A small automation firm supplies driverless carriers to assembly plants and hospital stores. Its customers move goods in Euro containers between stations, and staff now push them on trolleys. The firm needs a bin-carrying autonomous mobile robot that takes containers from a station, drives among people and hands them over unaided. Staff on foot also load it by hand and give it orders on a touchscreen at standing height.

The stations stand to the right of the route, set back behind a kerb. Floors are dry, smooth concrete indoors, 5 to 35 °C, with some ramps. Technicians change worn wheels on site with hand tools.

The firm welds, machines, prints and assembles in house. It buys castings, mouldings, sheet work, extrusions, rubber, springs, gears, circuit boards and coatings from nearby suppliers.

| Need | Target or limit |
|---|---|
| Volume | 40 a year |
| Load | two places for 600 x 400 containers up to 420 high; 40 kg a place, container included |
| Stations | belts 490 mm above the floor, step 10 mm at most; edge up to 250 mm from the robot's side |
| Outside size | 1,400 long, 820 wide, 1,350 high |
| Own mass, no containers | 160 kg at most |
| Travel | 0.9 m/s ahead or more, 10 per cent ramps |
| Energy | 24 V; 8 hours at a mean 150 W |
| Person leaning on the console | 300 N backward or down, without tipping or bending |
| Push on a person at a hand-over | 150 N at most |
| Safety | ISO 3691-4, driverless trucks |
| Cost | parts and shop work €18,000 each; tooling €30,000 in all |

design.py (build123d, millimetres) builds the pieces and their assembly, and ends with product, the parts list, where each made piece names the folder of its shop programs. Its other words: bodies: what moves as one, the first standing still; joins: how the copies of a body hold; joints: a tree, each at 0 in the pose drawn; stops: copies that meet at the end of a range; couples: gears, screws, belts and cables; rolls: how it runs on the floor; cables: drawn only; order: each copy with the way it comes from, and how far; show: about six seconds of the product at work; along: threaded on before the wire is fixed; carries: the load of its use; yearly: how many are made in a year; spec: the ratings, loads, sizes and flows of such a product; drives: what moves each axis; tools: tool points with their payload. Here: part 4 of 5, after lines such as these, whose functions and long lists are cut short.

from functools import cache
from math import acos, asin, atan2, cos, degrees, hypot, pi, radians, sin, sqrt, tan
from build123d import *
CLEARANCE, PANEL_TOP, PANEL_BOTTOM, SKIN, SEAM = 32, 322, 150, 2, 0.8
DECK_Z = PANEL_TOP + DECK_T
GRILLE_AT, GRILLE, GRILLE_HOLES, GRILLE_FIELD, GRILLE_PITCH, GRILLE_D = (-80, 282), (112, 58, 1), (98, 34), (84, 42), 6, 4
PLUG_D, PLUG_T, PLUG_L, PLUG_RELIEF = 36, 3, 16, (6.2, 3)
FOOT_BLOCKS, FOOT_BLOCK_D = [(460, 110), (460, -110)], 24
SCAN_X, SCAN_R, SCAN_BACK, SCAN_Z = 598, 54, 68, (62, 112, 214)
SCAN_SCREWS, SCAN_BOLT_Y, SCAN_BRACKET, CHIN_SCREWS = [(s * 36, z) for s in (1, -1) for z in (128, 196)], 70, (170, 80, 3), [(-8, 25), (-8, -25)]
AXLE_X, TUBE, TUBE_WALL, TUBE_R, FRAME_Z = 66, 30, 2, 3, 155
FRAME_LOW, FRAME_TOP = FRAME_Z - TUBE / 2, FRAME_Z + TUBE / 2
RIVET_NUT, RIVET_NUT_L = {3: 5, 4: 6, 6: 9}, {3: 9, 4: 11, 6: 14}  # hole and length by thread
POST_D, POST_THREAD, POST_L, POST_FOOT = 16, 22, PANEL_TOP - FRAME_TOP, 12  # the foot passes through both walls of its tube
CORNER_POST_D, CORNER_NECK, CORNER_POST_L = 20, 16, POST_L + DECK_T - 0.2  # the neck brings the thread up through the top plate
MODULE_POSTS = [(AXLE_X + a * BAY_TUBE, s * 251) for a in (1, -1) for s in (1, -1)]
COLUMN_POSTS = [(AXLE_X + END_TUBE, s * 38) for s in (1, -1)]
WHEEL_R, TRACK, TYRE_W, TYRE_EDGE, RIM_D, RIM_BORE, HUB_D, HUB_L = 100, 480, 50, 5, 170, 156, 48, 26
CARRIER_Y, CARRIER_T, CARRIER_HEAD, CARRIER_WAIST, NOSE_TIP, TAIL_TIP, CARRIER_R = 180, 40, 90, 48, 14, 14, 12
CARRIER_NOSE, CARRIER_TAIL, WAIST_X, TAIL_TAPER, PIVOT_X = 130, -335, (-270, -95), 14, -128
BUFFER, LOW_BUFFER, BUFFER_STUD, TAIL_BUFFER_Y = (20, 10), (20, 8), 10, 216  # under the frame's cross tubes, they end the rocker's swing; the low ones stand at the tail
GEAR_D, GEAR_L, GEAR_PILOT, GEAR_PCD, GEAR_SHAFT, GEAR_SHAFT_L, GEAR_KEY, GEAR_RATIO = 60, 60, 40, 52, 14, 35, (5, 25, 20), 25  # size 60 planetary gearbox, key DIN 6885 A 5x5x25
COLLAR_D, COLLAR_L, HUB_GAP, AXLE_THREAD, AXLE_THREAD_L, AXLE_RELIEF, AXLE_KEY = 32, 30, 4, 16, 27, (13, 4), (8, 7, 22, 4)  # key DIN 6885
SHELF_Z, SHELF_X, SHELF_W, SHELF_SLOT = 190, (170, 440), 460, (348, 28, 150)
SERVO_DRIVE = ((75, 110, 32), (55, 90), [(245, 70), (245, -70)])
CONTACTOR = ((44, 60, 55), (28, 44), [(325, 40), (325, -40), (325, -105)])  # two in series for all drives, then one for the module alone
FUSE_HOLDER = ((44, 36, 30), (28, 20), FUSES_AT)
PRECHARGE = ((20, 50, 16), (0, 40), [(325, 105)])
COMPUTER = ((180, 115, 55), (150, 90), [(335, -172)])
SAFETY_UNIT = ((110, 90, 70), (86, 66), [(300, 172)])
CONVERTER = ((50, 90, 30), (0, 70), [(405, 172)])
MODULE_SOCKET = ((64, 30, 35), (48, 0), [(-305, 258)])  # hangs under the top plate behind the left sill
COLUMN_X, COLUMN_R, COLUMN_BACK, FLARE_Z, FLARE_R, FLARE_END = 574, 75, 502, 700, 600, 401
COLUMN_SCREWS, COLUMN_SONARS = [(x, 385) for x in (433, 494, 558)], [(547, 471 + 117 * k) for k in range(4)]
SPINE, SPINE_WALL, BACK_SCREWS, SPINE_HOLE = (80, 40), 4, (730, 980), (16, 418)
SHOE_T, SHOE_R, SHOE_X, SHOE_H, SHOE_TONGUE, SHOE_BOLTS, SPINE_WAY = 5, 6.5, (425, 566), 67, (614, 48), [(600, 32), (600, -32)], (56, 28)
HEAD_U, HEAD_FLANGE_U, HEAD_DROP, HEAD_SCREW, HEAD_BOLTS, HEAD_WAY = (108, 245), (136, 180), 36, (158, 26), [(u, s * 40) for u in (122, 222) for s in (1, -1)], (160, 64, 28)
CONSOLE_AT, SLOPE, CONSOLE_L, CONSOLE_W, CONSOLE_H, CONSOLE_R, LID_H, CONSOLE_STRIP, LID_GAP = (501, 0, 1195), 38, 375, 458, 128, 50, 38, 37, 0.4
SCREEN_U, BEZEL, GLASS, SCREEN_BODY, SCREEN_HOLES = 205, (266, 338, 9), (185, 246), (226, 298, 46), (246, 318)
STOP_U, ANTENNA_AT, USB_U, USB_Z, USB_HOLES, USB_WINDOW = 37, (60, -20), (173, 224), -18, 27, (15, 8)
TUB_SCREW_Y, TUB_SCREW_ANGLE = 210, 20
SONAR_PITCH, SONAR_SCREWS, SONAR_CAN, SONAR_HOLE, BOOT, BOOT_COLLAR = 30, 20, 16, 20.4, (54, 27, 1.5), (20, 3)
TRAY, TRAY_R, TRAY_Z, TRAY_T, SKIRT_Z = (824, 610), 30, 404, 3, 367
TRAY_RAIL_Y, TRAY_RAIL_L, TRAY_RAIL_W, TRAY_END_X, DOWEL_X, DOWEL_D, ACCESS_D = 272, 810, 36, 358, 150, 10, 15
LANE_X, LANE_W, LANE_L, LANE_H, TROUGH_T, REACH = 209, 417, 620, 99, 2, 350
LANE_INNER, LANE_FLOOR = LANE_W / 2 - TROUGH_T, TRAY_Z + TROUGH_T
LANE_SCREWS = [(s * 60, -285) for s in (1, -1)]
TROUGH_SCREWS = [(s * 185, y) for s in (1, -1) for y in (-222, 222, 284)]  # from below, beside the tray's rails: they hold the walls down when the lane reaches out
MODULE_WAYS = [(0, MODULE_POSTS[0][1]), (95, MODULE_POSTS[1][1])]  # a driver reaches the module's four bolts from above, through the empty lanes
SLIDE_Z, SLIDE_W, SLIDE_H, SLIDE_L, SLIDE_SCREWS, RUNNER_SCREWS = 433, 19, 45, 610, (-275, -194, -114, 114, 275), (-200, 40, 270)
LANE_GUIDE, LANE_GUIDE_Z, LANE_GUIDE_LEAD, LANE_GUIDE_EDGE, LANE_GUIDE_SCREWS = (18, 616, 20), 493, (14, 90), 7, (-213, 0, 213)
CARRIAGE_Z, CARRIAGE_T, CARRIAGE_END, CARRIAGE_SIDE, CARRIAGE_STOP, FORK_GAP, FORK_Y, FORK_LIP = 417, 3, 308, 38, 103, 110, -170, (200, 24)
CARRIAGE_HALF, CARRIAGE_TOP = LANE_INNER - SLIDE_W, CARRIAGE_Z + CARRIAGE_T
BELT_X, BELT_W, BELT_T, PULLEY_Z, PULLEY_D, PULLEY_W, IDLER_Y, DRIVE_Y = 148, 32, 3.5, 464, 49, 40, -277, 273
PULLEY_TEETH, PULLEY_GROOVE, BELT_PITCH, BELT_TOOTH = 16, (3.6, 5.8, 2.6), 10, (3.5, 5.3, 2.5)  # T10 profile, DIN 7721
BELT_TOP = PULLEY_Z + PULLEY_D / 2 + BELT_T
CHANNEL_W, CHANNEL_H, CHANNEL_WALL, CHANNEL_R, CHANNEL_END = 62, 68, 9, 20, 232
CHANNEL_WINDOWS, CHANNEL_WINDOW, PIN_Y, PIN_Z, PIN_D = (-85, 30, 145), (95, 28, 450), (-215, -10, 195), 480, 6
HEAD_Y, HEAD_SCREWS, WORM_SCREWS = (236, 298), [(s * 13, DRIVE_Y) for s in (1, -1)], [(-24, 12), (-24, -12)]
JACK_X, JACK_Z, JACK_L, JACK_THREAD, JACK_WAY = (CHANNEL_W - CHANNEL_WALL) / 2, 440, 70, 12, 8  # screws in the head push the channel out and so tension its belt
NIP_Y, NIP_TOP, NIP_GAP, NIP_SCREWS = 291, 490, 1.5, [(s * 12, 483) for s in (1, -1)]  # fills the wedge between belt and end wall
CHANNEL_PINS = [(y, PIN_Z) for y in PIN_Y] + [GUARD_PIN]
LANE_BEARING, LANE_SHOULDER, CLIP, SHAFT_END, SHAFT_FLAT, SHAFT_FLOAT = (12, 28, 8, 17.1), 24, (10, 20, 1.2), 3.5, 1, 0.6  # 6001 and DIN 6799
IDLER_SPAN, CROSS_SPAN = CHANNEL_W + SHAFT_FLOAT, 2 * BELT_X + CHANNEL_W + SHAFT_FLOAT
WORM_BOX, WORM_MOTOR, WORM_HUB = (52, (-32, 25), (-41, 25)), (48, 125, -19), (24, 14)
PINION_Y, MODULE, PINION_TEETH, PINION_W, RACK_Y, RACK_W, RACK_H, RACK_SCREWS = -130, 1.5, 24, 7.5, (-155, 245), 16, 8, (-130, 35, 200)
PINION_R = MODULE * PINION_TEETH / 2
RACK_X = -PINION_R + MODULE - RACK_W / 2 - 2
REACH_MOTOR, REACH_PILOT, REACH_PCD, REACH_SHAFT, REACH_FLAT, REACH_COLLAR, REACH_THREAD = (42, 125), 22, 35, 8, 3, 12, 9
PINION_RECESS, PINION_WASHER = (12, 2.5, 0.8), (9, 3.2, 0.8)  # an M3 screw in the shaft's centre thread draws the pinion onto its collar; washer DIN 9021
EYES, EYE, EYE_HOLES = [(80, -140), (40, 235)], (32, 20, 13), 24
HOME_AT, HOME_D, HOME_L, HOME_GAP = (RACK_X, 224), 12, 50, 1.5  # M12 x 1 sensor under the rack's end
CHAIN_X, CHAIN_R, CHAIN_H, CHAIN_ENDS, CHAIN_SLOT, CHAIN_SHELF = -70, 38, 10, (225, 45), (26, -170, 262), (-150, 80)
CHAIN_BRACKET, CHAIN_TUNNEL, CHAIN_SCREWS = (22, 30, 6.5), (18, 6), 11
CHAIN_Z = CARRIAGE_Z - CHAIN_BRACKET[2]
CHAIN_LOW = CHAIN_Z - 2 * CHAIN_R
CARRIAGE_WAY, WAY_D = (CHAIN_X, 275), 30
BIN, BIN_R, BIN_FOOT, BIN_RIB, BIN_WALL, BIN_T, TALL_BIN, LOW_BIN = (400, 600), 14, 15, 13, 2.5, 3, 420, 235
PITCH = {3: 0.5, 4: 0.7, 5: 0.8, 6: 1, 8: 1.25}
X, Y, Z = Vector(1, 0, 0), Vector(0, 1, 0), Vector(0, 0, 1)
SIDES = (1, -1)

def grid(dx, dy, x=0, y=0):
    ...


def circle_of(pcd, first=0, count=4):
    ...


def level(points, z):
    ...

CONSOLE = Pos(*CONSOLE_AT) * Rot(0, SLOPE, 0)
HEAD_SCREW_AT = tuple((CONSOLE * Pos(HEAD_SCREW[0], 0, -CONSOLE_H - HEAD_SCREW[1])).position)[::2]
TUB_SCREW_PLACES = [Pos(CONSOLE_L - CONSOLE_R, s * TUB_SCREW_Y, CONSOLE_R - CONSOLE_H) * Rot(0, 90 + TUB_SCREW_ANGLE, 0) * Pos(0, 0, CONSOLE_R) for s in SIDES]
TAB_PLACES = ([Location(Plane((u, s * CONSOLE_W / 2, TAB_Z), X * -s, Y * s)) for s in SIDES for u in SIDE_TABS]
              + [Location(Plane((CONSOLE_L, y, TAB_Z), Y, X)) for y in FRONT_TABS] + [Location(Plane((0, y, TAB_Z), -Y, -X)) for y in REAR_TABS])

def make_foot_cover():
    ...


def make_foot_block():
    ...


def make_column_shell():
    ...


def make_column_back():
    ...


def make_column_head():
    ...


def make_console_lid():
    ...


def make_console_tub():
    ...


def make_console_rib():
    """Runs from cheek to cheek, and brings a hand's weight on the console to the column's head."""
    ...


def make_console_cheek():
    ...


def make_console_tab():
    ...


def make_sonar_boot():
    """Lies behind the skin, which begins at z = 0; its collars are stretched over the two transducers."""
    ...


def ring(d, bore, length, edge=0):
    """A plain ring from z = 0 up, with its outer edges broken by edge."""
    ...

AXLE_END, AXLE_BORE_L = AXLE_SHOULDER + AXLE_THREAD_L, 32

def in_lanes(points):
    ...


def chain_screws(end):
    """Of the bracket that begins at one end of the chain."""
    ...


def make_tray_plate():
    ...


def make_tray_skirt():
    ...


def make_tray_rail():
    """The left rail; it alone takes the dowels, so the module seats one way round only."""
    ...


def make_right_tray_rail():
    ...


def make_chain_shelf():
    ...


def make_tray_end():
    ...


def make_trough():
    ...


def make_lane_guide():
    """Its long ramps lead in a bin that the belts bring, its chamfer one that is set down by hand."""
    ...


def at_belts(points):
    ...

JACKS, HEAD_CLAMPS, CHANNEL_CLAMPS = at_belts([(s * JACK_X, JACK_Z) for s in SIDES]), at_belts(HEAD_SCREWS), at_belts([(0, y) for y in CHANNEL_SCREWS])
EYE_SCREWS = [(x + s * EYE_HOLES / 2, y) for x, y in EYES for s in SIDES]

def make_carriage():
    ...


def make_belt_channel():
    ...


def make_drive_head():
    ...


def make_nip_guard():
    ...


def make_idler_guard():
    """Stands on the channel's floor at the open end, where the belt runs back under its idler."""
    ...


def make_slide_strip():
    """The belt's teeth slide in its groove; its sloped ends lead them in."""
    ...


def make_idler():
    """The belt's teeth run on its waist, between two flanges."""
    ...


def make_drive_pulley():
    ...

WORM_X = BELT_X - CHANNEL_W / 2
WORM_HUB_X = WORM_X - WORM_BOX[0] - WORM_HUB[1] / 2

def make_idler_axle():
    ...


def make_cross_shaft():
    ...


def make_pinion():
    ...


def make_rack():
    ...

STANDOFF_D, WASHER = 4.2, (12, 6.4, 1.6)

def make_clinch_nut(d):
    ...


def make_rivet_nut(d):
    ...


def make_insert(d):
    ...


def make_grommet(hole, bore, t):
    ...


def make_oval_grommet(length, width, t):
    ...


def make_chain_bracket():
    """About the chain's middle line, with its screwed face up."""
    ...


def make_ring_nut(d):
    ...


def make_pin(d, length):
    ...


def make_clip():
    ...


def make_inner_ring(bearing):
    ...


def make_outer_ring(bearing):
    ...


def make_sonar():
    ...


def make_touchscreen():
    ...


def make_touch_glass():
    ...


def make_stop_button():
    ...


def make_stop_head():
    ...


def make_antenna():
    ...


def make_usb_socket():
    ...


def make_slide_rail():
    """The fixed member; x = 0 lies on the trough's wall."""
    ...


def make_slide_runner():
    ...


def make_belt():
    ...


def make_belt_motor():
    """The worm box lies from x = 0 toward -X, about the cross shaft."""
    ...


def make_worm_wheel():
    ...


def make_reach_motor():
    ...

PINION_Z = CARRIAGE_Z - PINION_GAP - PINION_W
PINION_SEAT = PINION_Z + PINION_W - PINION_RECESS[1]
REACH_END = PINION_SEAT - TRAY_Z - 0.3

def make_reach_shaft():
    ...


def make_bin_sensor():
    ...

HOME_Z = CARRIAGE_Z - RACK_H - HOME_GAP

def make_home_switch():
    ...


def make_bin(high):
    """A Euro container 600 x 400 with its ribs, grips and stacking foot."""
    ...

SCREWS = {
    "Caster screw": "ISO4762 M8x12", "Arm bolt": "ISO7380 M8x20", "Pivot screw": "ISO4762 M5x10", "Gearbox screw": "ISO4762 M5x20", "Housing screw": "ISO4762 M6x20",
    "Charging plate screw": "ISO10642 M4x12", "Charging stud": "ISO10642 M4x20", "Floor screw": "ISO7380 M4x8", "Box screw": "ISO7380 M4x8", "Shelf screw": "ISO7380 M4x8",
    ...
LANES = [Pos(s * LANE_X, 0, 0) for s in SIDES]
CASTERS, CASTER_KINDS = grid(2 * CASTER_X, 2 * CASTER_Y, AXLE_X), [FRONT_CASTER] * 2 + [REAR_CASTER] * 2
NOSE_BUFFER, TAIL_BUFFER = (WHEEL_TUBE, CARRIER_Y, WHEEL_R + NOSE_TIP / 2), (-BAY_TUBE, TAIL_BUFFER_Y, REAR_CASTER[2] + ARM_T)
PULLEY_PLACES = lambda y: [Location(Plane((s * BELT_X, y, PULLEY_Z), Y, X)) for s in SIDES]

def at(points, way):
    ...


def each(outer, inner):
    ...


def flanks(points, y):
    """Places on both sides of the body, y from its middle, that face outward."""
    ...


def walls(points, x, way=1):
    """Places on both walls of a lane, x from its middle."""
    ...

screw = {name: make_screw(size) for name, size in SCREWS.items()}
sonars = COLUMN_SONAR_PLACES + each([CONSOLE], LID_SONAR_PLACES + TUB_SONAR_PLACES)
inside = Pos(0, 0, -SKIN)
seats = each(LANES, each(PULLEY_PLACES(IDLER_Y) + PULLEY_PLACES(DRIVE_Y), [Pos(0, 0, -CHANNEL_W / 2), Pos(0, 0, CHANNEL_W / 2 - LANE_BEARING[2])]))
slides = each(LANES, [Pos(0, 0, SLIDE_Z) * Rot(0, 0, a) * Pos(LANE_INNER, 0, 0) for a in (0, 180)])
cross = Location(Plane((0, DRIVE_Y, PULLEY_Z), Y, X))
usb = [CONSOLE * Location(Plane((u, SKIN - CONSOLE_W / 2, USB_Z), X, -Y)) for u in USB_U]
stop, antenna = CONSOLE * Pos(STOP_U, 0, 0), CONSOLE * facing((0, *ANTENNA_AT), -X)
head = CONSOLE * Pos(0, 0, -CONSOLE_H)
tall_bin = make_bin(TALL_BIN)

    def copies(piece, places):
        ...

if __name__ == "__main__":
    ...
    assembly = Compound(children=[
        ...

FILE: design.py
        head * Pos(HEAD_WAY[0], 0, -SHOE_T) * make_oval_grommet(*HEAD_WAY[1:], SHOE_T + 2 * SKIN),  # Head grommet-1
        head * make_column_head(),  # Column head-1
        *copies(make_clinch_nut(6), each([head], at(level(HEAD_BOLTS, -SHOE_T), -Z))),  # Head nut
        *copies(screw["Post bolt"], at(level(COLUMN_POSTS, DECK_Z + SHOE_T), Z)),  # Post bolt
        *copies(screw["Shoe bolt"], at(level(SHOE_BOLTS, DECK_Z + SHOE_T), Z)),  # Shoe bolt
        make_column_shell(),  # Column shell-1
        make_column_back(),  # Column back-1
        *copies(screw["Column screw"], flanks(COLUMN_SCREWS + [HEAD_SCREW_AT], COLUMN_R)),  # Column screw
        *copies(screw["Back screw"], at([(COLUMN_BACK, 0, z) for z in BACK_SCREWS], -X)),  # Back screw
        Pos(0, 0, DECK_Z) * make_foot_cover(),  # Foot cover-1
        *copies(make_foot_block(), [Pos(x, y, DECK_Z) for x, y in FOOT_BLOCKS]),  # Foot block
        *copies(make_insert(4), at(level(FOOT_BLOCKS, DECK_Z), -Z)),  # Foot insert
        *copies(screw["Foot screw"], at(level(FOOT_BLOCKS, PANEL_TOP), -Z)),  # Foot screw
        *copies(make_sonar_boot(), each(sonars, [inside])),  # Sonar boot
        *copies(make_sonar(), each(sonars, [inside])),  # Sonar
        *copies(screw["Sonar screw"], each(sonars, [Pos(0, s * SONAR_SCREWS / 2, 0) for s in SIDES])),  # Sonar screw
        CONSOLE * make_console_tub(),  # Console tub-1
        head * Pos(0, 0, SKIN) * make_console_rib(),  # Console rib-1
        *copies(make_console_cheek(), [CONSOLE * Pos(0, s * (CONSOLE_W - SKIN) / 2, 0) for s in SIDES]),  # Console cheek
        *copies(screw["Console bolt"], each([head], at(level(HEAD_BOLTS, 2 * SKIN), Z))),  # Console bolt
        *copies(make_rivet_nut(4), each([CONSOLE], each(TUB_SCREW_PLACES, [Rot(180, 0, 0)]))),  # Tub nut
        *copies(screw["Tub screw"], each([CONSOLE], TUB_SCREW_PLACES)),  # Tub screw
        CONSOLE * make_console_lid(),  # Console lid-1
        *copies(make_console_tab(), each(each([CONSOLE], TAB_PLACES), [inside])),  # Console tab
        *copies(screw["Console screw"], each([CONSOLE], TAB_PLACES)),  # Console screw
        CONSOLE * Pos(SCREEN_U, 0, 0) * make_touchscreen(),  # Touchscreen-1
        CONSOLE * Pos(SCREEN_U, 0, 0) * make_touch_glass(),  # Touch glass-1
        *copies(screw["Screen screw"], each([CONSOLE], at(level(grid(*SCREEN_HOLES, SCREEN_U), -SKIN), -Z))),  # Screen screw
        stop * make_stop_button(),  # Stop button-1
        stop * make_stop_head(),  # Stop head-1
        antenna * make_antenna(),  # Antenna-1
        antenna * Pos(0, 0, -SKIN - 4) * make_ring_nut(12),  # Antenna nut-1
        *copies(make_usb_socket(), usb),  # USB socket
        *copies(screw["USB screw"], each(usb, [Pos(s * USB_HOLES / 2, 0, SKIN) for s in SIDES])),  # USB screw

        *copies(make_pin(DOWEL_D, 16), [Pos(s * DOWEL_X, MODULE_POSTS[0][1], PANEL_TOP + 1) for s in SIDES]),  # Module dowel
        Pos(0, 0, TRAY_Z) * make_tray_plate(),  # Tray plate-1
        *copies(make_tray_skirt(), [Rot(0, 0, a) for a in (0, 180)]),  # Tray skirt
        Pos(0, 0, DECK_Z) * make_tray_rail(),  # Tray rail-1
        Pos(0, 0, DECK_Z) * Rot(0, 0, 180) * make_right_tray_rail(),  # Right tray rail-1
        *copies(make_tray_end(), [Pos(s * TRAY_END_X, 0, DECK_Z) for s in SIDES]),  # Tray end
        *copies(make_clinch_nut(6), at(level(in_lanes(LANE_SCREWS), TRAY_Z - TRAY_T), -Z)),  # Tray nut
        *copies(screw["Module bolt"], at(level(in_lanes(MODULE_WAYS), DECK_Z + TRAY_T), Z)),  # Module bolt
        *copies(make_chain_shelf(), LANES),  # Chain shelf
        *copies(make_chain_bracket(), each(LANES, [Pos(CHAIN_X, CHAIN_ENDS[1] + CHAIN_BRACKET[1] / 2, CHAIN_LOW) * Rot(0, 180, 0)])),  # Chain anchor
        *copies(make_chain_bracket(), each(LANES, [Pos(CHAIN_X, CHAIN_ENDS[0] + CHAIN_BRACKET[1] / 2, CHAIN_Z)])),  # Chain bracket
        *copies(screw["Chain screw"], each(LANES, at(level(chain_screws(CHAIN_ENDS[0]), CARRIAGE_TOP), Z) + at(level(chain_screws(CHAIN_ENDS[1]), CHAIN_LOW - CHAIN_BRACKET[2] - SKIN), -Z))),  # Chain screw
        *copies(make_home_switch(), each(LANES, [Pos(*HOME_AT, HOME_Z)])),  # Home switch
        *copies(make_ring_nut(HOME_D), each(LANES, [Pos(*HOME_AT, TRAY_Z - TRAY_T - 4)])),  # Home switch nut

        *copies(make_trough(), each(LANES, [Pos(0, 0, TRAY_Z)])),  # Trough
        *copies(screw["Lane screw"], at(level(in_lanes(LANE_SCREWS), LANE_FLOOR), Z)),  # Lane screw
        *copies(make_clinch_nut(6), at(level(in_lanes(TROUGH_SCREWS), LANE_FLOOR), Z)),  # Trough nut
        *copies(screw["Trough screw"], at(level(in_lanes(TROUGH_SCREWS), TRAY_Z - TRAY_T), -Z)),  # Trough screw
        *copies(make_reach_motor(), each(LANES, [Pos(0, PINION_Y, TRAY_Z)])),  # Reach motor
        *copies(make_reach_shaft(), each(LANES, [Pos(0, PINION_Y, TRAY_Z)])),  # Reach motor shaft
        *copies(screw["Reach motor screw"], each(LANES, at([(x, PINION_Y + y, LANE_FLOOR) for x, y in circle_of(REACH_PCD, 45)], Z))),  # Reach motor screw
        *copies(make_pinion(), each(LANES, [Pos(0, PINION_Y, PINION_Z)])),  # Pinion
        *copies(ring(*PINION_WASHER), each(LANES, [Pos(0, PINION_Y, PINION_SEAT)])),  # Pinion washer
        *copies(screw["Pinion screw"], each(LANES, [Pos(0, PINION_Y, PINION_SEAT + PINION_WASHER[2])])),  # Pinion screw
        *copies(make_slide_rail(), slides),  # Slide rail
        *copies(make_slide_runner(), slides),  # Slide runner
        *copies(screw["Slide screw"], each(LANES, walls([(y, SLIDE_Z) for y in SLIDE_SCREWS], LANE_W / 2))),  # Slide screw
        *copies(make_lane_guide(), each(LANES, [Pos(0, 0, LANE_GUIDE_Z) * Rot(0, 0, a) * Pos(LANE_INNER, 0, 0) for a in (0, 180)])),  # Lane guide
        *copies(screw["Guide screw"], each(LANES, walls([(y, LANE_GUIDE_Z) for y in LANE_GUIDE_SCREWS], LANE_W / 2))),  # Guide screw
        *copies(make_carriage(), each(LANES, [Pos(0, 0, CARRIAGE_Z)])),  # Carriage
        *copies(make_grommet(WAY_D, WAY_D - 5, CARRIAGE_T), each(LANES, [Pos(*CARRIAGE_WAY, CARRIAGE_Z)])),  # Carriage grommet
        *copies(screw["Runner screw"], each(LANES, walls([(y, SLIDE_Z + 3) for y in RUNNER_SCREWS], CARRIAGE_HALF - CARRIAGE_T, -1))),  # Runner screw
        *copies(make_rack(), each(LANES, [Pos(0, 0, CARRIAGE_Z)])),  # Rack
        *copies(screw["Rack screw"], each(LANES, at([(RACK_X, y, CARRIAGE_TOP) for y in RACK_SCREWS], Z))),  # Rack screw
        *copies(make_belt_channel(), each(LANES, [Pos(s * BELT_X, 0, CARRIAGE_TOP) for s in SIDES])),  # Belt channel
        *copies(make_drive_head(), each(LANES, [Pos(s * BELT_X, 0, CARRIAGE_TOP) for s in SIDES])),  # Drive head
        *copies(ring(*WASHER), each(LANES, at(level(CHANNEL_CLAMPS, CARRIAGE_Z), -Z))),  # Channel washer
        *copies(screw["Channel screw"], each(LANES, at(level(CHANNEL_CLAMPS, CARRIAGE_Z - WASHER[2]), -Z))),  # Channel screw
        *copies(screw["Head bolt"], each(LANES, at(level(HEAD_CLAMPS, CARRIAGE_Z), -Z))),  # Head bolt
        *copies(screw["Tension screw"], each(LANES, at([(x, CHANNEL_END + JACK_L, z) for x, z in JACKS], Y))),  # Tension screw
        *copies(make_nip_guard(), each(LANES, [Pos(s * BELT_X, 0, 0) for s in SIDES])),  # Nip guard
        *copies(make_idler_guard(), each(LANES, [Pos(s * BELT_X, 0, 0) for s in SIDES])),  # Idler guard
        *copies(screw["Nip screw"], each(LANES, at([(x, CARRIAGE_END, z) for x, z in at_belts(NIP_SCREWS)], Y))),  # Nip screw
        *copies(make_slide_strip(), each(LANES, [Pos(s * BELT_X, 0, PULLEY_Z + PULLEY_D / 2) for s in SIDES])),  # Slide strip
        *copies(make_pin(PIN_D, 60), each(LANES, at([(s * BELT_X - 30, y, z) for s in SIDES for y, z in CHANNEL_PINS], X))),  # Strip pin
        *copies(make_outer_ring(LANE_BEARING), seats),  # Lane bearing outer
        *copies(make_inner_ring(LANE_BEARING), seats),  # Lane bearing inner
        *copies(make_idler(), each(LANES, PULLEY_PLACES(IDLER_Y))),  # Idler
        *copies(make_idler_axle(), each(LANES, PULLEY_PLACES(IDLER_Y))),  # Idler axle
        *copies(make_drive_pulley(), each(LANES, PULLEY_PLACES(DRIVE_Y))),  # Drive pulley
        *copies(make_cross_shaft(), each(LANES, [cross])),  # Cross shaft
        *copies(make_clip(), each(LANES, [p * Rot(a, 0, 0) * Pos(0, 0, z) * Rot(0, 0, 90 * (a / 90 - 1)) for p, z in [(q, IDLER_SPAN / 2) for q in PULLEY_PLACES(IDLER_Y)] + [(cross, CROSS_SPAN / 2)] for a in (0, 180)])),  # Shaft clip
        *copies(screw["Pulley set screw"], each(LANES, at([(s * BELT_X, y, PULLEY_Z + LANE_BEARING[0] / 2 - SHAFT_FLAT + 12) for y in (IDLER_Y, DRIVE_Y) for s in SIDES], Z))),  # Pulley set screw
        *copies(make_belt_motor(), each(LANES, [Pos(WORM_X, DRIVE_Y, PULLEY_Z)])),  # Belt motor
        *copies(make_worm_wheel(), each(LANES, [cross * Pos(0, 0, WORM_X)])),  # Worm wheel
        *copies(screw["Worm screw"], each(LANES, at([(WORM_X - WORM_BOX[0], DRIVE_Y + y, PULLEY_Z + z) for y, z in WORM_SCREWS], -X))),  # Worm screw
        *copies(screw["Worm set screw"], each(LANES, [Pos(WORM_HUB_X, DRIVE_Y, PULLEY_Z + LANE_BEARING[0] / 2 - SHAFT_FLAT + 6)])),  # Worm set screw
        *copies(make_belt(), each(LANES, [Pos(s * BELT_X, 0, PULLEY_Z) for s in SIDES])),  # Belt
        *copies(make_bin_sensor(), each(LANES, [Pos(x, y, CARRIAGE_TOP) for x, y in EYES])),  # Bin sensor
        *copies(screw["Sensor screw"], each(LANES, at(level(EYE_SCREWS, CARRIAGE_TOP + EYE[2]), Z))),  # Sensor screw
        *copies(tall_bin, each(LANES, [Pos(0, 0, BELT_TOP)])),  # Tall bin
        Pos(LANE_X, 0, BELT_TOP + TALL_BIN - BIN_FOOT) * make_bin(LOW_BIN),  # Low bin-1
    ])


def n(name, count=1, first=1):
    """The names of count copies."""
    return [f"{name}-{k}" for k in range(first, first + count)]


def of(k, *lots):
    """The copies that belong to drive unit or lane k; a lot is a name, or a name and how many each has."""
    return [copy for lot in lots for name, count in [(lot, 1) if isinstance(lot, str) else lot] for copy in n(name, count, k * count + 1)]


def made(name, material, finish):
    return name, {"folder": name.lower().replace(" ", "_"), "material": material, "finish": finish}


def bought(name, finish, material, grams, **more):
    return {"bought": name, "finish": finish, "material": material, "grams": grams, **more}


def threads(points, way, d, depth, male=False, pitch=None):
    return [{"male": male, "d": d, "pitch": pitch or PITCH[d], "from": list(p), "to": list(Vector(p) + way * depth)} for p in points]


def box_threads(unit):
    return threads([(s * unit[1][0] / 2, s * unit[1][1] / 2, 0) for s in SIDES], Z, 4, 8)


def put(names, way, travel=150, **more):
    return {"put": [names] if isinstance(names, str) else names, "from": [round(v, 4) for v in way], "travel": travel, **more}


def group(name, first, *steps):
    return {"group": name, "steps": [{"put": [first] if isinstance(first, str) else first}, *steps]}


STEEL, SHEET, BAR, GREY, FRAME_GREY = "mild steel S235", "aluminium 5052-H32", "aluminium 6061-T6", "#d2d4d9 paint", "dark grey paint"
GEARMOTOR = "brushless motor 24 V 200 W 3000 rpm with planetary gearbox 25:1, spring brake 1 Nm and dual encoder 1024"
WORM_GEARMOTOR = "DC motor 24 V 90 W with worm gearbox 40:1, Hall sensors and hollow shaft 12"
REACH_GEARMOTOR = "DC motor 24 V 30 W with planetary gearbox 37:1, encoder and holding brake"
SLIDE, SCANNER = "telescopic ball slide 45 x 19 x 610 with end stops", "safety laser scanner 270 degrees 24 V 8 W"
CASTER, SMALL_CASTER = "swivel castor 100 x 32, polyurethane, 150 kg", "swivel castor 80 x 32, polyurethane, 120 kg"
SCREEN, STOP = "touchscreen monitor 12.1 inch 24 V 15 W", "emergency stop button 22 mm, two break contacts 24 V 2 A"
BODY_THREAD = threads([(0, 0, 0)], -Z, 22, 14, True, 1.5)
CHAIN_THREADS = threads([(s * CHAIN_SCREWS / 2, 0, CHAIN_BRACKET[2]) for s in SIDES], -Z, 3, CHAIN_BRACKET[2] - CHAIN_TUNNEL[1] / 2)

PIECES = dict([
    *[made(name, STEEL, FRAME_GREY) for name in ("Side tube", "Cross tube", "End tube", "Post", "Corner post", "Caster plate", "Pivot lug", "Floor pan", "Bulkhead", "Bumper stay", "Ballast")],
    *[made(name, STEEL, "zinc steel") for name in ("Caster arm", "Battery strap", "Scanner bracket")],
    *[made(name, SHEET, GREY) for name in ("Left panel", "Right panel", "Rear panel", "Sill", "Sill tab", "Grille", "Column shell", "Column back", "Console lid", "Console tub", "Console rib", "Console cheek", "Console tab",
                                           "Tray plate", "Tray skirt", "Tray rail", "Right tray rail", "Tray end", "Chain shelf")],
    *[made(name, SHEET, "aluminium") for name in ("Electronics plate", "Bumper rail", "Tail rail", "Column shoe", "Column head", "Carriage")],
    *[made(name, BAR, "aluminium") for name in ("Wheel carrier", "Bearing housing", "Wheel", "Spine", "Belt channel", "Drive head", "Idler", "Drive pulley")],
    *[made(name, "steel C45", "steel") for name in ("Pivot pin", "Axle", "Bearing spacer", "Hub spacer", "Idler axle", "Cross shaft", "Pinion", "Rack")],
    *[made(name, "ABS", GREY) for name in ("Nose", "Foot cover")],
    *[made(name, "ABS", "light grey plastic") for name in ("Nose rim", "Lamp block", "Guard cleat", "Foot block")],
    *[made(name, "foam", "#1c1c1c plastic") for name in ("Side bumper", "Rear bumper")],
    *[made(name, "HDPE", "white plastic") for name in ("Lane guide", "Slide strip")],
    *[made(name, "FR4", "green plastic") for name in ("IO board", "Sonar board", "Lane board", "Lamp board")],
    made("Top plate", BAR, GREY), made("Lifting plug", "steel C45", "#e0b010 paint"), made("Charging plate", "acetal (POM)", "black plastic"), made("Contact bush", "brass C360", "brass"),
    made("Nip guard", "PA12", "black plastic"), made("Idler guard", "PA12", "black plastic"), made("Sonar boot", "rubber EPDM", "black rubber"), made("Tyre", "rubber NR", "black rubber"), made("Charging strip", "copper", "copper"),
    made("Lamp lens", "acrylic", "#dcdde6 plastic"), made("Scanner guard", "PA12", GREY), made("Trough", "stainless steel 304", "stainless steel"),
])
PIECES["Lifting plug"]["threads"] = threads([(0, 0, -PLUG_RELIEF[1])], -Z, 8, PLUG_L - PLUG_RELIEF[1], True)
PIECES["Axle"]["threads"] = threads([(0, 0, AXLE_END)], -Z, AXLE_THREAD, AXLE_THREAD_L - AXLE_RELIEF[1], True, 2)
PIECES["Post"]["threads"] = threads([(0, 0, POST_L)], -Z, 8, POST_THREAD)
PIECES["Corner post"]["threads"] = threads([(0, 0, CORNER_POST_L)], -Z, 8, POST_THREAD)
IN_VIEW = ("Cover", "Sill", "Grille", "Lens", "Rear panel", "Chin", "Column", "Back", "Console", "Sonar", "USB", "Slide", "Guide", "Guard", "Tub", "Nip", "Runner", "Channel")
PIECES |= {name: {"bought": size, **({"finish": "stainless steel"} if name.startswith(IN_VIEW) else {})} for name, size in SCREWS.items()}
PIECES |= {name: {"bought": size} for name, size in {
    "Charging nut": "ISO10511 M4", "Axle nut": "ISO7040 M16", "Channel washer": "ISO7089 M6", "Lens nut": "CLINCH M3", "Pan nut": "CLINCH M4", "Chin nut": "CLINCH M4",
    "Panel nut": "CLINCH M5", "Head nut": "CLINCH M6", "Tray nut": "CLINCH M6", "Board standoff": "STANDOFF M3x10", "Rim insert": "INSERT M5x8", "Foot insert": "INSERT M4x8",
    "Module dowel": "ISO2338 10x16", "Strip pin": "ISO2338 6x60", "Shaft clip": "DIN6799 10",
    "Wheel bearing outer": "BEARING 6205", "Wheel bearing inner": "BEARING 6205", "Lane bearing outer": "BEARING 6001", "Lane bearing inner": "BEARING 6001"}.items()}
PIECES["Lane bearing outer"]["finish"] = "blackened steel"
PIECES["Trough nut"] = {"bought": "CLINCH M6", "finish": "stainless steel"}  # the hardened grade, for stainless sheet
PIECES |= {name: bought(f"blind rivet nut M{d}, flush head", "zinc steel", "steel", grams, threads=threads([(0, 0, 0)], Z, d, RIVET_NUT_L[d]))
           for name, d, grams in (("End tube nut", 6, 4), ("Bumper nut", 6, 4), ("Cross tube nut", 4, 1.3), ("Tub nut", 4, 1.3), ("Sill nut", 3, 0.9))}
PIECES |= {f"{name} grommet": bought(f"oval grommet {a} x {b}", "black rubber", "rubber", 8) for name, (a, b) in (("Shelf", SHELF_SLOT[:0:-1]), ("Deck", SPINE_WAY), ("Head", HEAD_WAY[1:]))}
PIECES |= {f"{name} fuse": bought(f"panel fuse holder with screw cap and fuse 58 V {amps} A", "black plastic", "plastic", 60, threads=box_threads(FUSE_HOLDER)) for name, amps in (("Main", 60), ("Logic", 7.5), ("Module", 20))}
PIECES |= {f"{name} grommet": bought(f"cable grommet {d} x {t}", "black rubber", "rubber", 3) for name, d, t in (("Spine", SPINE_HOLE[0], SPINE_WALL), ("Carriage", WAY_D, CARRIAGE_T))}
PIECES |= {
    "Axle washer": bought("thick washer DIN 7349 17 x 40 x 6", "zinc steel", "steel", 48),
    "Caster mount": bought(CASTER, "zinc steel", "steel", 330), "Caster fork": bought(CASTER, "zinc steel", "steel", 300), "Caster wheel": bought(CASTER, "#8a4a20 plastic", "polyurethane", 260),
    "Rear caster mount": bought(SMALL_CASTER, "zinc steel", "steel", 330), "Rear caster fork": bought(SMALL_CASTER, "zinc steel", "steel", 270), "Rear caster wheel": bought(SMALL_CASTER, "#8a4a20 plastic", "polyurethane", 180),
    "Pivot bush": bought("flanged plain bush ISO 3547 20 x 23 x 16.5, bronze lined with PTFE", "bronze", "bronze", 16), "Wheel key": bought("parallel key DIN 6885 A 8x7x22", "steel", "steel", 9),
    "Buffer": bought("rubber buffer 20 x 10 with stud M6", "black rubber", "rubber", 9, threads=threads([(0, 0, 0)], -Z, 6, BUFFER_STUD, True)),
    "Tail buffer": bought("rubber buffer 20 x 8 with stud M6", "black rubber", "rubber", 8, threads=threads([(0, 0, 0)], -Z, 6, BUFFER_STUD, True)),
    "Wheel gearbox": bought(GEARMOTOR, "blackened steel", "steel", 880, threads=threads(level(circle_of(GEAR_PCD), 0), -Z, 5, 12)), "Gearbox output": bought(GEARMOTOR, "steel", "steel", 200),
    "Wheel stator": bought(GEARMOTOR, "black paint", "aluminium", 950), "Wheel rotor": bought(GEARMOTOR, "steel", "steel", 380),
    "Wheel brake": bought(GEARMOTOR, "zinc steel", "steel", 400), "Wheel encoder": bought(GEARMOTOR, "black plastic", "plastic", 60),
    "Battery": bought("LiFePO4 battery pack 24 V 60 Ah with protection circuit, thermistor and two fused charge ports that each block reverse current", "#2a55b0 plastic", "plastic", 15000),
    "Servo drive": bought("servo drive 24 V 15 A, 40 A peak, CAN, with separate logic supply, brake output and safe stop 1", "aluminium", "aluminium", 300, threads=box_threads(SERVO_DRIVE)),
    "Contactor": bought("contactor 24 V 80 A with mirror contact", "black plastic", "plastic", 250, threads=box_threads(CONTACTOR)),
    "Battery pad": bought("self-adhesive foam tape 25 x 3", "black rubber", "foam", 2), "Ring terminal": bought("angled ring terminal M4, 6 mm2", "copper", "copper", 4),
    "Precharge resistor": bought("aluminium-clad resistor 22 ohm 50 W", "aluminium", "aluminium", 35, threads=box_threads(PRECHARGE)),
    "Chain anchor": bought("energy chain 22 x 10 outside, R38, 300 long, with its fixed end bracket and tie comb", "black plastic", "plastic", 45, threads=CHAIN_THREADS),
    "Chain bracket": bought("moving end bracket with tie comb for an energy chain 22 x 10", "black plastic", "plastic", 6, threads=CHAIN_THREADS),

    "Home switch": bought("inductive safety sensor M12 24 V 0.5 W, range 4, two switching outputs", "stainless steel", "stainless steel", 30, threads=threads([(0, 0, 0)], -Z, HOME_D, HOME_L - 10, True, 1)),
    "Home switch nut": bought("ring nut M12 x 1", "brass", "brass", 4, threads=threads([(0, 0, 0)], Z, HOME_D, 4, pitch=1)),
    "Brake release": bought("key switch 22 mm 24 V 2 A, one make and one break contact", "black plastic", "plastic", 50, threads=BODY_THREAD),
    "Computer": bought("fanless computer 24 V 25 W with WLAN, CAN and inertial sensor", "aluminium", "aluminium", 1200, threads=box_threads(COMPUTER)),
    "Safety controller": bought("safety controller 24 V 4 W with CAN and a two-axis monitor for safe speed, direction and standstill", "#e8c010 plastic", "plastic", 420, threads=box_threads(SAFETY_UNIT)),
    "Converter": bought("DC converter 24 V to 24 V 120 W, stabilised, common minus", "aluminium", "aluminium", 220, threads=box_threads(CONVERTER)),
    "Module connector": bought("locking connector 16 pole 25 A, socket and plug", "grey plastic", "plastic", 90, threads=box_threads(MODULE_SOCKET)),
    "Shelf post": bought("hexagon spacer M4 x 20, male and female", "zinc steel", "steel", 8, threads=threads([(0, 0, 0)], -Z, 4, 6, True) + threads([(0, 0, SHELF_Z - FRAME_TOP)], -Z, 4, 10)),
    "Panel spacer": bought("spacer bush 12 x 6.6 x 7", "aluminium", "aluminium", 2),
    "Scanner": bought(SCANNER, "#f0c808 paint", "aluminium", 1000, threads=threads([(-SCAN_BACK, y, z) for y, z in SCAN_SCREWS], X, 5, 10)), "Scanner hood": bought(SCANNER, "black plastic", "plastic", 200),
    "Side switching strip": bought("safety switching strip 14 x 6 x 810, 24 V", "black rubber", "rubber", 68), "Rear switching strip": bought("safety switching strip 14 x 6 x 695, 24 V", "black rubber", "rubber", 58),
    "Fan": bought("twin fan 24 V 2 W", "black plastic", "plastic", 50, threads=threads(level(grid(*GRILLE_HOLES), 0), -Z, 3, 8)),
    "Speaker": bought("loudspeaker 8 ohm 5 W", "black plastic", "plastic", 110, threads=threads(level(grid(*GRILLE_HOLES), 0), -Z, 3, 8)),
    "Isolator": bought("battery isolator switch 48 V 100 A", "#b02020 plastic", "plastic", 160, threads=threads([(0, 0, 0)], Z, 22, 10, True, 1.5)),
    "Charging socket": bought("charging socket 22 mm 48 V 25 A", "black plastic", "plastic", 30, threads=BODY_THREAD),
    "Start button": bought("push button 22 mm 24 V 2 A", "stainless steel", "stainless steel", 40, threads=BODY_THREAD),
    "Main switch": bought("rocker switch 22 mm 24 V 10 A", "black plastic", "plastic", 20, threads=BODY_THREAD),
    "Stop button": bought(STOP, "#e8c010 plastic", "plastic", 45, threads=BODY_THREAD), "Stop head": bought(STOP, "#b01820 plastic", "plastic", 20),
    "Ring nut": bought("ring nut M22 x 1.5", "black plastic", "plastic", 2, threads=threads([(0, 0, 0)], Z, 22, 4, pitch=1.5)),
    "Antenna": bought("WLAN stub antenna M12", "black plastic", "plastic", 25, threads=threads([(0, 0, 0)], -Z, 12, 14, True, 1)),
    "Antenna nut": bought("ring nut M12 x 1", "brass", "brass", 4, threads=threads([(0, 0, 0)], Z, 12, 4, pitch=1)),
    "USB socket": bought("USB A panel socket 5 V", "black plastic", "plastic", 10, threads=threads([(s * USB_HOLES / 2, 0, 0) for s in SIDES], -Z, 3, 7)),
    "Touchscreen": bought(SCREEN, "#6a6a68 paint", "aluminium", 2300, threads=threads(level(grid(*SCREEN_HOLES), 0), Z, 4, BEZEL[2] - 1.5)), "Touch glass": bought(SCREEN, "#dfe3f5 plastic", "glass", 280),
    "Sonar": bought("ultrasonic sensor pair 40 kHz 5 V 0.1 W, I2C", "aluminium", "plastic", 14, threads=threads([(0, s * SONAR_SCREWS / 2, -BOOT[2]) for s in SIDES], -Z, 3, 7)),
    "Reach motor": bought(REACH_GEARMOTOR, "black paint", "steel", 620, threads=threads(level(circle_of(REACH_PCD, 45), 0), -Z, 4, 8)),
    "Reach motor shaft": bought(REACH_GEARMOTOR, "steel", "steel", 40, threads=threads([(0, 0, REACH_END)], -Z, 3, REACH_THREAD)), "Pinion washer": bought("large washer DIN 9021 3.2 x 9 x 0.8", "zinc steel", "steel", 0.35),
    "Belt motor": bought(WORM_GEARMOTOR, "black paint", "aluminium", 1250), "Worm wheel": bought(WORM_GEARMOTOR, "steel", "steel", 150, threads=threads([(0, WORM_HUB[0] / 2, -WORM_BOX[0] - WORM_HUB[1] / 2)], -Y, 5, 6)),
    "Slide rail": bought(SLIDE, "zinc steel", "steel", 560, threads=threads([(0, s * y, 0) for y in {abs(y) for y in SLIDE_SCREWS} for s in SIDES], -X, 4, 4.5)),
    "Slide runner": bought(SLIDE, "zinc steel", "steel", 620, threads=threads([(-SLIDE_W, s * y, 3) for y in RUNNER_SCREWS for s in SIDES], X, 4, 7)),
    "Belt": bought("timing belt 32 T10 1260 with fabric on the teeth, grip backing and a hinge joint", "#2f9c7c plastic", "polyurethane rubber", 220),
    "Bin sensor": bought("photoelectric sensor 24 V 0.5 W", "black plastic", "plastic", 15),
    "Tall bin": bought("Euro container 600 x 400 x 420", "#3f5fd8 plastic", "PP", 3100, prop=True), "Low bin": bought("Euro container 600 x 400 x 235", "#3f5fd8 plastic", "PP", 2100, prop=True),
}

BODIES, JOINTS, COUPLES, DRIVES, STOPS, WHEELS = {"frame": ["Floor pan-1"]}, [], [], [], [], []


def joint(name, kind, on, point, axis, copies, **more):
    BODIES[name] = copies
    JOINTS.append({"name": name, "type": kind, "on": on, "moves": name, "at": list(point), "axis": list(axis), **more})


def swing(buffer, size):
    """How far the rocker turns until the far edge of this buffer meets its tube."""
    arm, high = abs(buffer[0] - PIVOT_X) + size[0] / 2, buffer[2] + size[1] - WHEEL_R
    return round(degrees(asin((FRAME_LOW - WHEEL_R) / hypot(arm, high)) - atan2(high, arm)), 2)


# The rockers keep all six wheels down at the foot and the crest of a 10 per cent ramp; sideways they are rigid, so the deck stays level while a bin crosses.
BUMP, DROOP = swing(NOSE_BUFFER, BUFFER), swing(TAIL_BUFFER, LOW_BUFFER)
for k, (side, s) in enumerate(zip(("left", "right"), SIDES)):
    carrier, wheel, rotor, hub = f"{side} suspension", f"{side} wheel", f"{side} rotor", (AXLE_X, s * TRACK / 2, WHEEL_R)
    joint(carrier, "hinge", "frame", (AXLE_X + PIVOT_X, s * CARRIER_Y, WHEEL_R), Y, of(k, "Wheel carrier", ("Pivot bush", 2), "Wheel gearbox", "Wheel stator", "Wheel brake", "Wheel encoder", ("Gearbox screw", 4), "Bearing housing",
          ("Housing screw", 4), ("Wheel bearing outer", 2), "Caster arm", ("Arm bolt", 4), "Buffer", "Tail buffer", "Rear caster mount") + of(k + 2, ("Caster screw", 4)), range=[-BUMP, DROOP], holds_by="load")
    joint(wheel, "hinge", carrier, hub, Y, of(k, "Axle", "Gearbox output", ("Wheel bearing inner", 2), "Bearing spacer", "Hub spacer", "Wheel key", "Wheel", "Tyre", "Axle washer", "Axle nut"))
    joint(rotor, "hinge", carrier, (AXLE_X, s * CARRIER_Y / 2, WHEEL_R), Y, of(k, "Wheel rotor"))
    COUPLES.append({"follows": rotor, "drive": wheel, "ratio": GEAR_RATIO, "between": of(k, "Wheel rotor", "Gearbox output"), "unit": True})
    DRIVES.append({"joint": wheel, "by": of(k, "Wheel stator", "Wheel rotor"), "rated": 14, "peak": 30, "speed": 573, "brake": True})
    WHEELS.append([wheel, f"Tyre-{k + 1}"])
    STOPS += [{"joint": carrier, "at": -BUMP, "between": [f"Buffer-{k + 1}", "Cross tube-3"]}, {"joint": carrier, "at": DROOP, "between": [f"Tail buffer-{k + 1}", "Cross tube-1"]}]

for k, ((x, y), (d, trail, top)) in enumerate(zip(CASTERS, CASTER_KINDS)):
    side = "left" if y > 0 else "right"
    name, piece, on = (f"front {side} caster", "Caster", "frame") if x > AXLE_X else (f"rear {side} caster", "Rear caster", f"{side} suspension")
    joint(f"{name} swivel", "hinge", on, (x, y, top - 16), Z, of(k % 2, f"{piece} fork"))
    joint(name, "hinge", f"{name} swivel", (x - trail, y, d / 2), Y, of(k % 2, f"{piece} wheel"))
    WHEELS.append([name, *of(k % 2, f"{piece} wheel")])

BELT_FEED = PULLEY_TEETH * BELT_PITCH / 360  # mm of bin travel for a degree of the cross shaft
for k, (lane, s) in enumerate(zip(("front", "rear"), SIDES)):
    x, reach, belts, pinion = s * LANE_X, f"{lane} reach", f"{lane} belts", f"{lane} pinion"
    joint(reach, "slide", "frame", (x, 0, SLIDE_Z), -Y, of(k, "Carriage", "Carriage grommet", ("Slide runner", 2), ("Runner screw", 6), "Rack", ("Rack screw", 3), ("Belt channel", 2), ("Drive head", 2), ("Channel screw", 4), ("Channel washer", 4), ("Head bolt", 4), ("Tension screw", 4),
          ("Slide strip", 2), ("Idler guard", 2), ("Strip pin", 8), ("Lane bearing outer", 8), "Belt motor", ("Worm screw", 2), ("Belt", 2), ("Bin sensor", 2), ("Sensor screw", 4), ("Nip guard", 2), ("Nip screw", 4), "Chain bracket") + n("Chain screw", 2, 4 * k + 1), range=[0, REACH])
    joint(pinion, "hinge", "frame", (x, PINION_Y, PINION_Z), Z, of(k, "Pinion", "Reach motor shaft", "Pinion washer", "Pinion screw"))
    COUPLES.append({"follows": pinion, "drive": reach, "ratio": degrees(1 / PINION_R), "between": of(k, "Pinion", "Rack")})
    # The lane board limits the reach motor to 1.8 A and 75 mm/s, and the belt motor to 2.7 A and 85 mm/s, which keeps both under 150 N on a hand.
    DRIVES.append({"joint": reach, "by": of(k, "Reach motor", "Reach motor shaft"), "rated": 130, "peak": 145, "speed": 75, "brake": True})
    joint(belts, "hinge", reach, (x, DRIVE_Y, PULLEY_Z), X, of(k, "Cross shaft", ("Drive pulley", 2), "Worm wheel", "Worm set screw") + n("Lane bearing inner", 4, 8 * k + 5) + n("Shaft clip", 2, 6 * k + 5) + n("Pulley set screw", 2, 4 * k + 3))
    DRIVES.append({"joint": belts, "by": of(k, "Belt motor", "Worm wheel"), "rated": 3.4, "peak": 3.4, "speed": 191})
    for j, a in enumerate(SIDES):
        idler, i = f"{lane} idler {j + 1}", 2 * k + j
        joint(idler, "hinge", reach, (x + a * BELT_X, IDLER_Y, PULLEY_Z), X, of(i, "Idler", "Idler axle") + n("Lane bearing inner", 2, 8 * k + 2 * j + 1) + n("Shaft clip", 2, 6 * k + 2 * j + 1) + n("Pulley set screw", 1, 4 * k + j + 1))
        COUPLES.append({"follows": idler, "drive": belts, "between": of(i, "Drive pulley", "Idler"), "belt": f"Belt-{i + 1}"})
    joint(f"{lane} load", "slide", reach, (x, 0, BELT_TOP), -Y, of(k, "Tall bin") + n("Low bin", 1 - k), range=[0, 240], loose=True)

JOINS = (
    [[a, b, "weld"] for a in n("Side tube", 2) for b in n("Cross tube", 4) + n("End tube", 2)]
    + [[f"Post-{k + 1}", tube, "weld"] for k, tube in enumerate(["Cross tube-4"] * 2 + ["Cross tube-1"] * 2 + ["End tube-1"] * 2 + ["Cross tube-4"] * 2)]
    + [[a, f"End tube-{k + 1}", "weld"] for k in (0, 1) for a in of(k, ("Corner post", 2))] + [[a, "End tube-2", "weld"] for a in n("Bumper stay", 4)] + [["Ballast-1", "Side tube-1", "weld"]]
    + [[a, b, "weld"] for a in n("Caster plate", 2) for b in ("End tube-1", "Cross tube-4")] + [[a, b, "weld"] for a in n("Pivot lug", 4) for b in n("Cross tube", 2)]
    + [[f"Floor pan-{k}", b, "weld"] for k, tube in ((1, 4), (2, 1)) for b in (f"Cross tube-{tube}", f"Bulkhead-{k}")] + [["Bulkhead-1", "Cross tube-3", "weld"], ["Bulkhead-2", "Cross tube-2", "weld"]]
    + [[a, f"End tube-{k + 1}", "crimp"] for k in (0, 1) for a in of(k, ("End tube nut", 2))]
    + [[a, f"Side tube-{k + 1}", "crimp"] for k in (0, 1) for a in of(k, ("Bumper nut", 4))] + [[a, "End tube-2", "crimp"] for a in n("Bumper nut", 2, 9)]
    + [[a, f"Cross tube-{k + 1}", "crimp"] for k in range(4) for a in of(k, ("Cross tube nut", 2))] + [[a, f"Side tube-{k + 1}", "crimp"] for k in (0, 1) for a in of(k, ("Sill nut", 2))]
    + [[a, f"Floor pan-{k + 1}", "press"] for k in (0, 1) for a in of(k, ("Pan nut", 2))] + [[a, "Scanner bracket-1", "press"] for a in n("Chin nut", 2)]
    + [[*of(k, "Battery pad", "Battery strap"), "glue"] for k in (0, 1)]
    + [[a, f"Wheel carrier-{k + 1}", "press"] for k in (0, 1) for a in of(k, ("Pivot bush", 2))]
    + [[a, f"Bearing housing-{k + 1}", "press"] for k in (0, 1) for a in of(k, ("Wheel bearing outer", 2))]
    + [[a, f"Axle-{k + 1}", "press"] for k in (0, 1) for a in of(k, ("Wheel bearing inner", 2))]
    + [[*of(k, "Tyre", "Wheel"), "overmould"] for k in (0, 1)]
    + [[a, "Electronics plate-1", "press"] for a in n("Board standoff", 8)] + [[a, "Tray plate-1", "press"] for a in n("Board standoff", 8, 9) + n("Tray nut", 4)]
    + [[a, f"Trough-{k + 1}", "press"] for k in (0, 1) for a in of(k, ("Trough nut", 6))]
    + [[*of(k, a, "Bumper rail"), "glue"] for k in (0, 1) for a in ("Side bumper", "Side switching strip")] + [[a, "Tail rail-1", "glue"] for a in ("Rear bumper-1", "Rear switching strip-1")]
    + [[a, b, "press"] for k, b in enumerate(("Left panel-1", "Right panel-1")) for a in of(k, ("Panel nut", 6), "Lens nut")] + [[a, "Rear panel-1", "press"] for a in n("Panel nut", 3, 13)]
    + [[a, b, "weld"] for k, b in enumerate(("Left panel-1", "Right panel-1")) for a in of(k, ("Sill tab", 2))]
    + [[a, "Nose-1", "glue"] for a in ("Nose rim-1", "Lamp block-1", "Lamp block-2", "Scanner guard-1")] + [[a, "Nose rim-1", "press"] for a in n("Rim insert", 6)]
    + [[a, "Foot cover-1", "glue"] for a in n("Foot block", 2)] + [[*of(k, "Foot insert", "Foot block"), "press"] for k in (0, 1)]
    + [["Spine-1", b, "weld"] for b in ("Column shoe-1", "Column head-1")] + [[a, "Column head-1", "press"] for a in n("Head nut", 4)]
    + [[a, "Console tub-1", "weld"] for a in n("Console cheek", 2)] + [[a, "Console rib-1", "weld"] for a in n("Console cheek", 2)] + [[a, "Console lid-1", "weld"] for a in n("Console tab", 10)]
    + [[a, "Console tub-1", "crimp"] for a in n("Tub nut", 2)]
    + [[a, "Top plate-1", "press"] for a in n("Module dowel", 2)] + [[a, "Tray plate-1", "weld"] for a in n("Tray skirt", 2) + n("Tray rail") + n("Right tray rail") + n("Tray end", 2) + n("Chain shelf", 2)]
    + [[a, f"Belt channel-{i + 1}", "press"] for i in range(4) for a in of(i, ("Strip pin", 4)) + n("Lane bearing outer", 2, 8 * (i // 2) + 2 * (i % 2) + 1)]
    + [[a, f"Drive head-{i + 1}", "press"] for i in range(4) for a in n("Lane bearing outer", 2, 8 * (i // 2) + 2 * (i % 2) + 5)]
)

DOWN_SLOPE, OFF_SCREEN, TUB_SCREW_WAY = X.rotate(Axis.Y, SLOPE), Z.rotate(Axis.Y, SLOPE), X.rotate(Axis.Y, SLOPE + TUB_SCREW_ANGLE)


def bearing(name, i):
    return [f"{name} outer-{i}", f"{name} inner-{i}"]


def drive_unit(k):
    out, one = Y * SIDES[k], lambda *lots: of(k, *lots)
    return [
        group(f"hub {k + 1}", one("Bearing housing"), put(bearing("Wheel bearing", 2 * k + 1), -out, 50), put(one("Bearing spacer"), out, 50), put(bearing("Wheel bearing", 2 * k + 2), out, 40), put(one("Axle"), -out)),
        group(f"wheel {k + 1}", one("Wheel"), put(one("Tyre"), out, 80, in_place="poured")),
        group(f"carrier {k + 1}", one("Wheel carrier"), put(f"Pivot bush-{2 * k + 1}", out, 30), put(f"Pivot bush-{2 * k + 2}", -out, 30),
              put(one("Wheel gearbox", "Gearbox output", "Wheel stator", "Wheel rotor", "Wheel brake", "Wheel encoder"), -out, 80), put(one(("Gearbox screw", 4)), out, 50),
              # The hub centres itself on the gearbox's shaft before its screws are tightened.
              put(f"@hub {k + 1}", out, 60), put(one(("Housing screw", 4)), out, 120), put(one("Hub spacer"), out, 70), put(one("Wheel key"), Z, 60), put(f"@wheel {k + 1}", out, 110),
              put(one("Axle washer"), out, 40), put(one("Axle nut"), out, 40), put(one("Caster arm"), Z, 30), put(one(("Arm bolt", 4), "Buffer", "Tail buffer"), Z, 40),
              put(one("Rear caster mount", "Rear caster fork", "Rear caster wheel"), -Z, 30), put(of(k + 2, ("Caster screw", 4)), -Z, 30)),
        put(f"@carrier {k + 1}", -Z, 220), put(one("Pivot pin"), out, 70), put(one(("Pivot screw", 2)), out, 20),
    ]


def sonars_in(first, ways, travel=30):
    """Boot and sensor come from inside, the screws from outside."""
    return [step for i, way in enumerate(ways, first) for step in (put(f"Sonar boot-{i}", -way, travel), put(f"Sonar-{i}", -way, travel), put(n("Sonar screw", 2, 2 * i - 1), way, 30))]


def lane(k):
    one, steps = lambda *lots: of(k, *lots), []
    for j in (0, 1):
        i, b, clip = 2 * k + j, 8 * k + 2 * j + 1, 6 * k + 2 * j + 1
        steps += [
            group(f"channel {i + 1}", of(i, "Belt channel"), put(bearing("Lane bearing", b), -X, 20), put(bearing("Lane bearing", b + 1), X, 20), put(of(i, "Slide strip", "Idler guard"), Z, 30), put(of(i, ("Strip pin", 4)), X, 70),
                  put(of(i, "Idler"), Z, 60), put(of(i, "Idler axle"), X, 80), put(n("Shaft clip", 2, clip), Z, 40), put(f"Pulley set screw-{4 * k + j + 1}", Z, 30)),
            group(f"head {i + 1}", of(i, "Drive head"), put(bearing("Lane bearing", b + 4), -X, 20), put(bearing("Lane bearing", b + 5), X, 20)),
        ]
    return steps + [
        group(f"carriage {k + 1}", one("Carriage"), put(one("Carriage grommet"), Z, 20), *[step for j, s in enumerate(SIDES) for step in (put(of(2 * k + j, "Slide rail", "Slide runner"), X * s, 30), put(of(2 * k + j, ("Runner screw", 3)), X * -s, 30))],
              put(one("Rack"), -Z, 30), put(one(("Rack screw", 3)), Z), put(one("Chain bracket"), -Z, 30), put(n("Chain screw", 2, 4 * k + 1), Z, 30),
              put([f"@head {2 * k + 1}"], Z), put([f"@head {2 * k + 2}"], Z), put(one("Belt motor", "Worm wheel"), Z), put(one(("Worm screw", 2)), -X, 70), put(one(("Drive pulley", 2)), Z), put(one("Cross shaft"), X, 400),
              # The shaft lines both heads up, and they are bolted down for good.
              put(one(("Head bolt", 4)), -Z, 30), put(n("Shaft clip", 2, 6 * k + 5), Z, 70), put(n("Pulley set screw", 2, 4 * k + 3) + one("Worm set screw"), Z, 70),
              put([f"@channel {2 * k + 1}"], Z), put([f"@channel {2 * k + 2}"], Z), put(one(("Belt", 2)), Z, in_place="threaded"),
              # The tension screws push each channel out by itself, with 100 N each; the channel screws then hold the setting.
              put(one(("Tension screw", 4)), Y, 80), put(one(("Channel washer", 4)), -Z, 30), put(one(("Channel screw", 4)), -Z, 30),
              put(one(("Nip guard", 2)), Z, 70), put(one(("Nip screw", 4)), Y, 20), put(one(("Bin sensor", 2)), Z), put(one(("Sensor screw", 4)), Z)),
        group(f"lane {k + 1}", one("Trough"), put(one(("Trough nut", 6)), Z), put(one("Reach motor", "Reach motor shaft"), -Z, 30), put(one(("Reach motor screw", 4)), Z),
              put(one("Pinion"), Z), put(one("Pinion washer"), Z), put(one("Pinion screw"), Z), put(f"@carriage {k + 1}", Z),
              *[put(of(2 * k + j, ("Slide screw", 5)), X * s, 20) for j, s in enumerate(SIDES)], put(one(("Lane guide", 2)), Z, 60), *[put(of(2 * k + j, ("Guide screw", 3)), X * s, 30) for j, s in enumerate(SIDES)]),
        put(f"@lane {k + 1}", Z), put(one(("Lane screw", 2)), Z), put(one(("Trough screw", 6)), -Z, 90), put(one("Home switch"), -Z, 30), put(one("Home switch nut"), -Z, 60),
    ]


ORDER = [
    {"put": ["Side tube-1"]}, put(n("Cross tube", 4) + n("End tube", 2), -Y, 60), put("Side tube-2", -Y, 60), put(n("Caster plate", 2), -Z, 30), put(n("Pivot lug", 4), -Z, 50), put(n("Floor pan", 2), -Z), put(n("Bulkhead", 2), Z),
    put(n("Post", 8) + n("Corner post", 4), Z, 50), put("Ballast-1", Z, 50), put(n("Bumper stay", 4), -Z, 30), put(n("Pan nut", 4) + n("Cross tube nut", 8), Z, 30), put(n("Sill nut", 2), Y, 30), put(n("Sill nut", 2, 3), -Y, 30),
    put(n("Bumper nut", 10), -Z, 30), put(n("End tube nut", 2), X, 30), put(n("End tube nut", 2, 3), -X, 30),
    *drive_unit(0), *drive_unit(1),
    *[put(of(k, "Caster mount", "Caster fork", "Caster wheel"), -Z) for k in (0, 1)], put(n("Caster screw", 8), -Z),
    group("contacts", "Charging plate-1", put(n("Contact bush", 4), Z, 20), put(n("Charging strip", 2), -Z, 20), put(n("Charging stud", 4), -Z, 30), put(n("Ring terminal", 2), Z, 20), put(n("Charging nut", 4), Z, 30)),
    put("@contacts", -Z, 60), put(n("Charging plate screw", 4), -Z, 60), put(n("Servo drive", 2) + n("Contactor", 3) + n("Precharge resistor"), Z, 300), put(n("Floor screw", 12), -Z, 60),
    put("Battery-1", Z, 300), *[step for k in (0, 1) for step in (group(f"strap {k + 1}", of(k, "Battery strap"), put(of(k, "Battery pad"), -Z, 100)), put(f"@strap {k + 1}", Z, 170))],
    put(n("Strap screw", 4), Z, 170), put(n("Shelf post", 4), Z, 170),
    group("shelf", "Electronics plate-1", put(n("Board standoff", 8), -Z, 20), put(["Computer-1", "Safety controller-1", "Converter-1", "IO board-1", "Sonar board-1", "Shelf grommet-1"], Z, 40),
          put(n("Box screw", 6), -Z, 20), put(n("Board screw", 8), Z, 100)), put("@shelf", Z), put(n("Shelf screw", 4), Z),
    group("scanner", "Scanner bracket-1", put(n("Chin nut", 2), Z, 20), put(["Scanner-1", "Scanner hood-1"], X, 100), put(n("Scanner screw", 4), -X, 30)), put("@scanner", X, 60), put(n("Scanner bolt", 2), X, 170),
    *[step for k, s in enumerate(SIDES) for step in (group(f"bumper {k + 1}", of(k, "Bumper rail"), put(of(k, "Side switching strip"), Y * s, 20), put(of(k, "Side bumper"), Y * s, 20)), put(f"@bumper {k + 1}", Y * s, 60))],
    group("rear bumper", "Tail rail-1", put("Rear switching strip-1", -X, 20), put("Rear bumper-1", -X, 60)), put("@rear bumper", -X, 80), put(n("Bumper bolt", 10), -Z, 190),
    group("deck", "Top plate-1", put(n("Module dowel", 2), Z, 30), put("Module connector-1", -Z, 30), put(n("Connector screw", 2), Z, 30)), put("@deck", Z, 60), put(n("Lifting plug", 4) + n("Deck screw", 6), Z, 40),
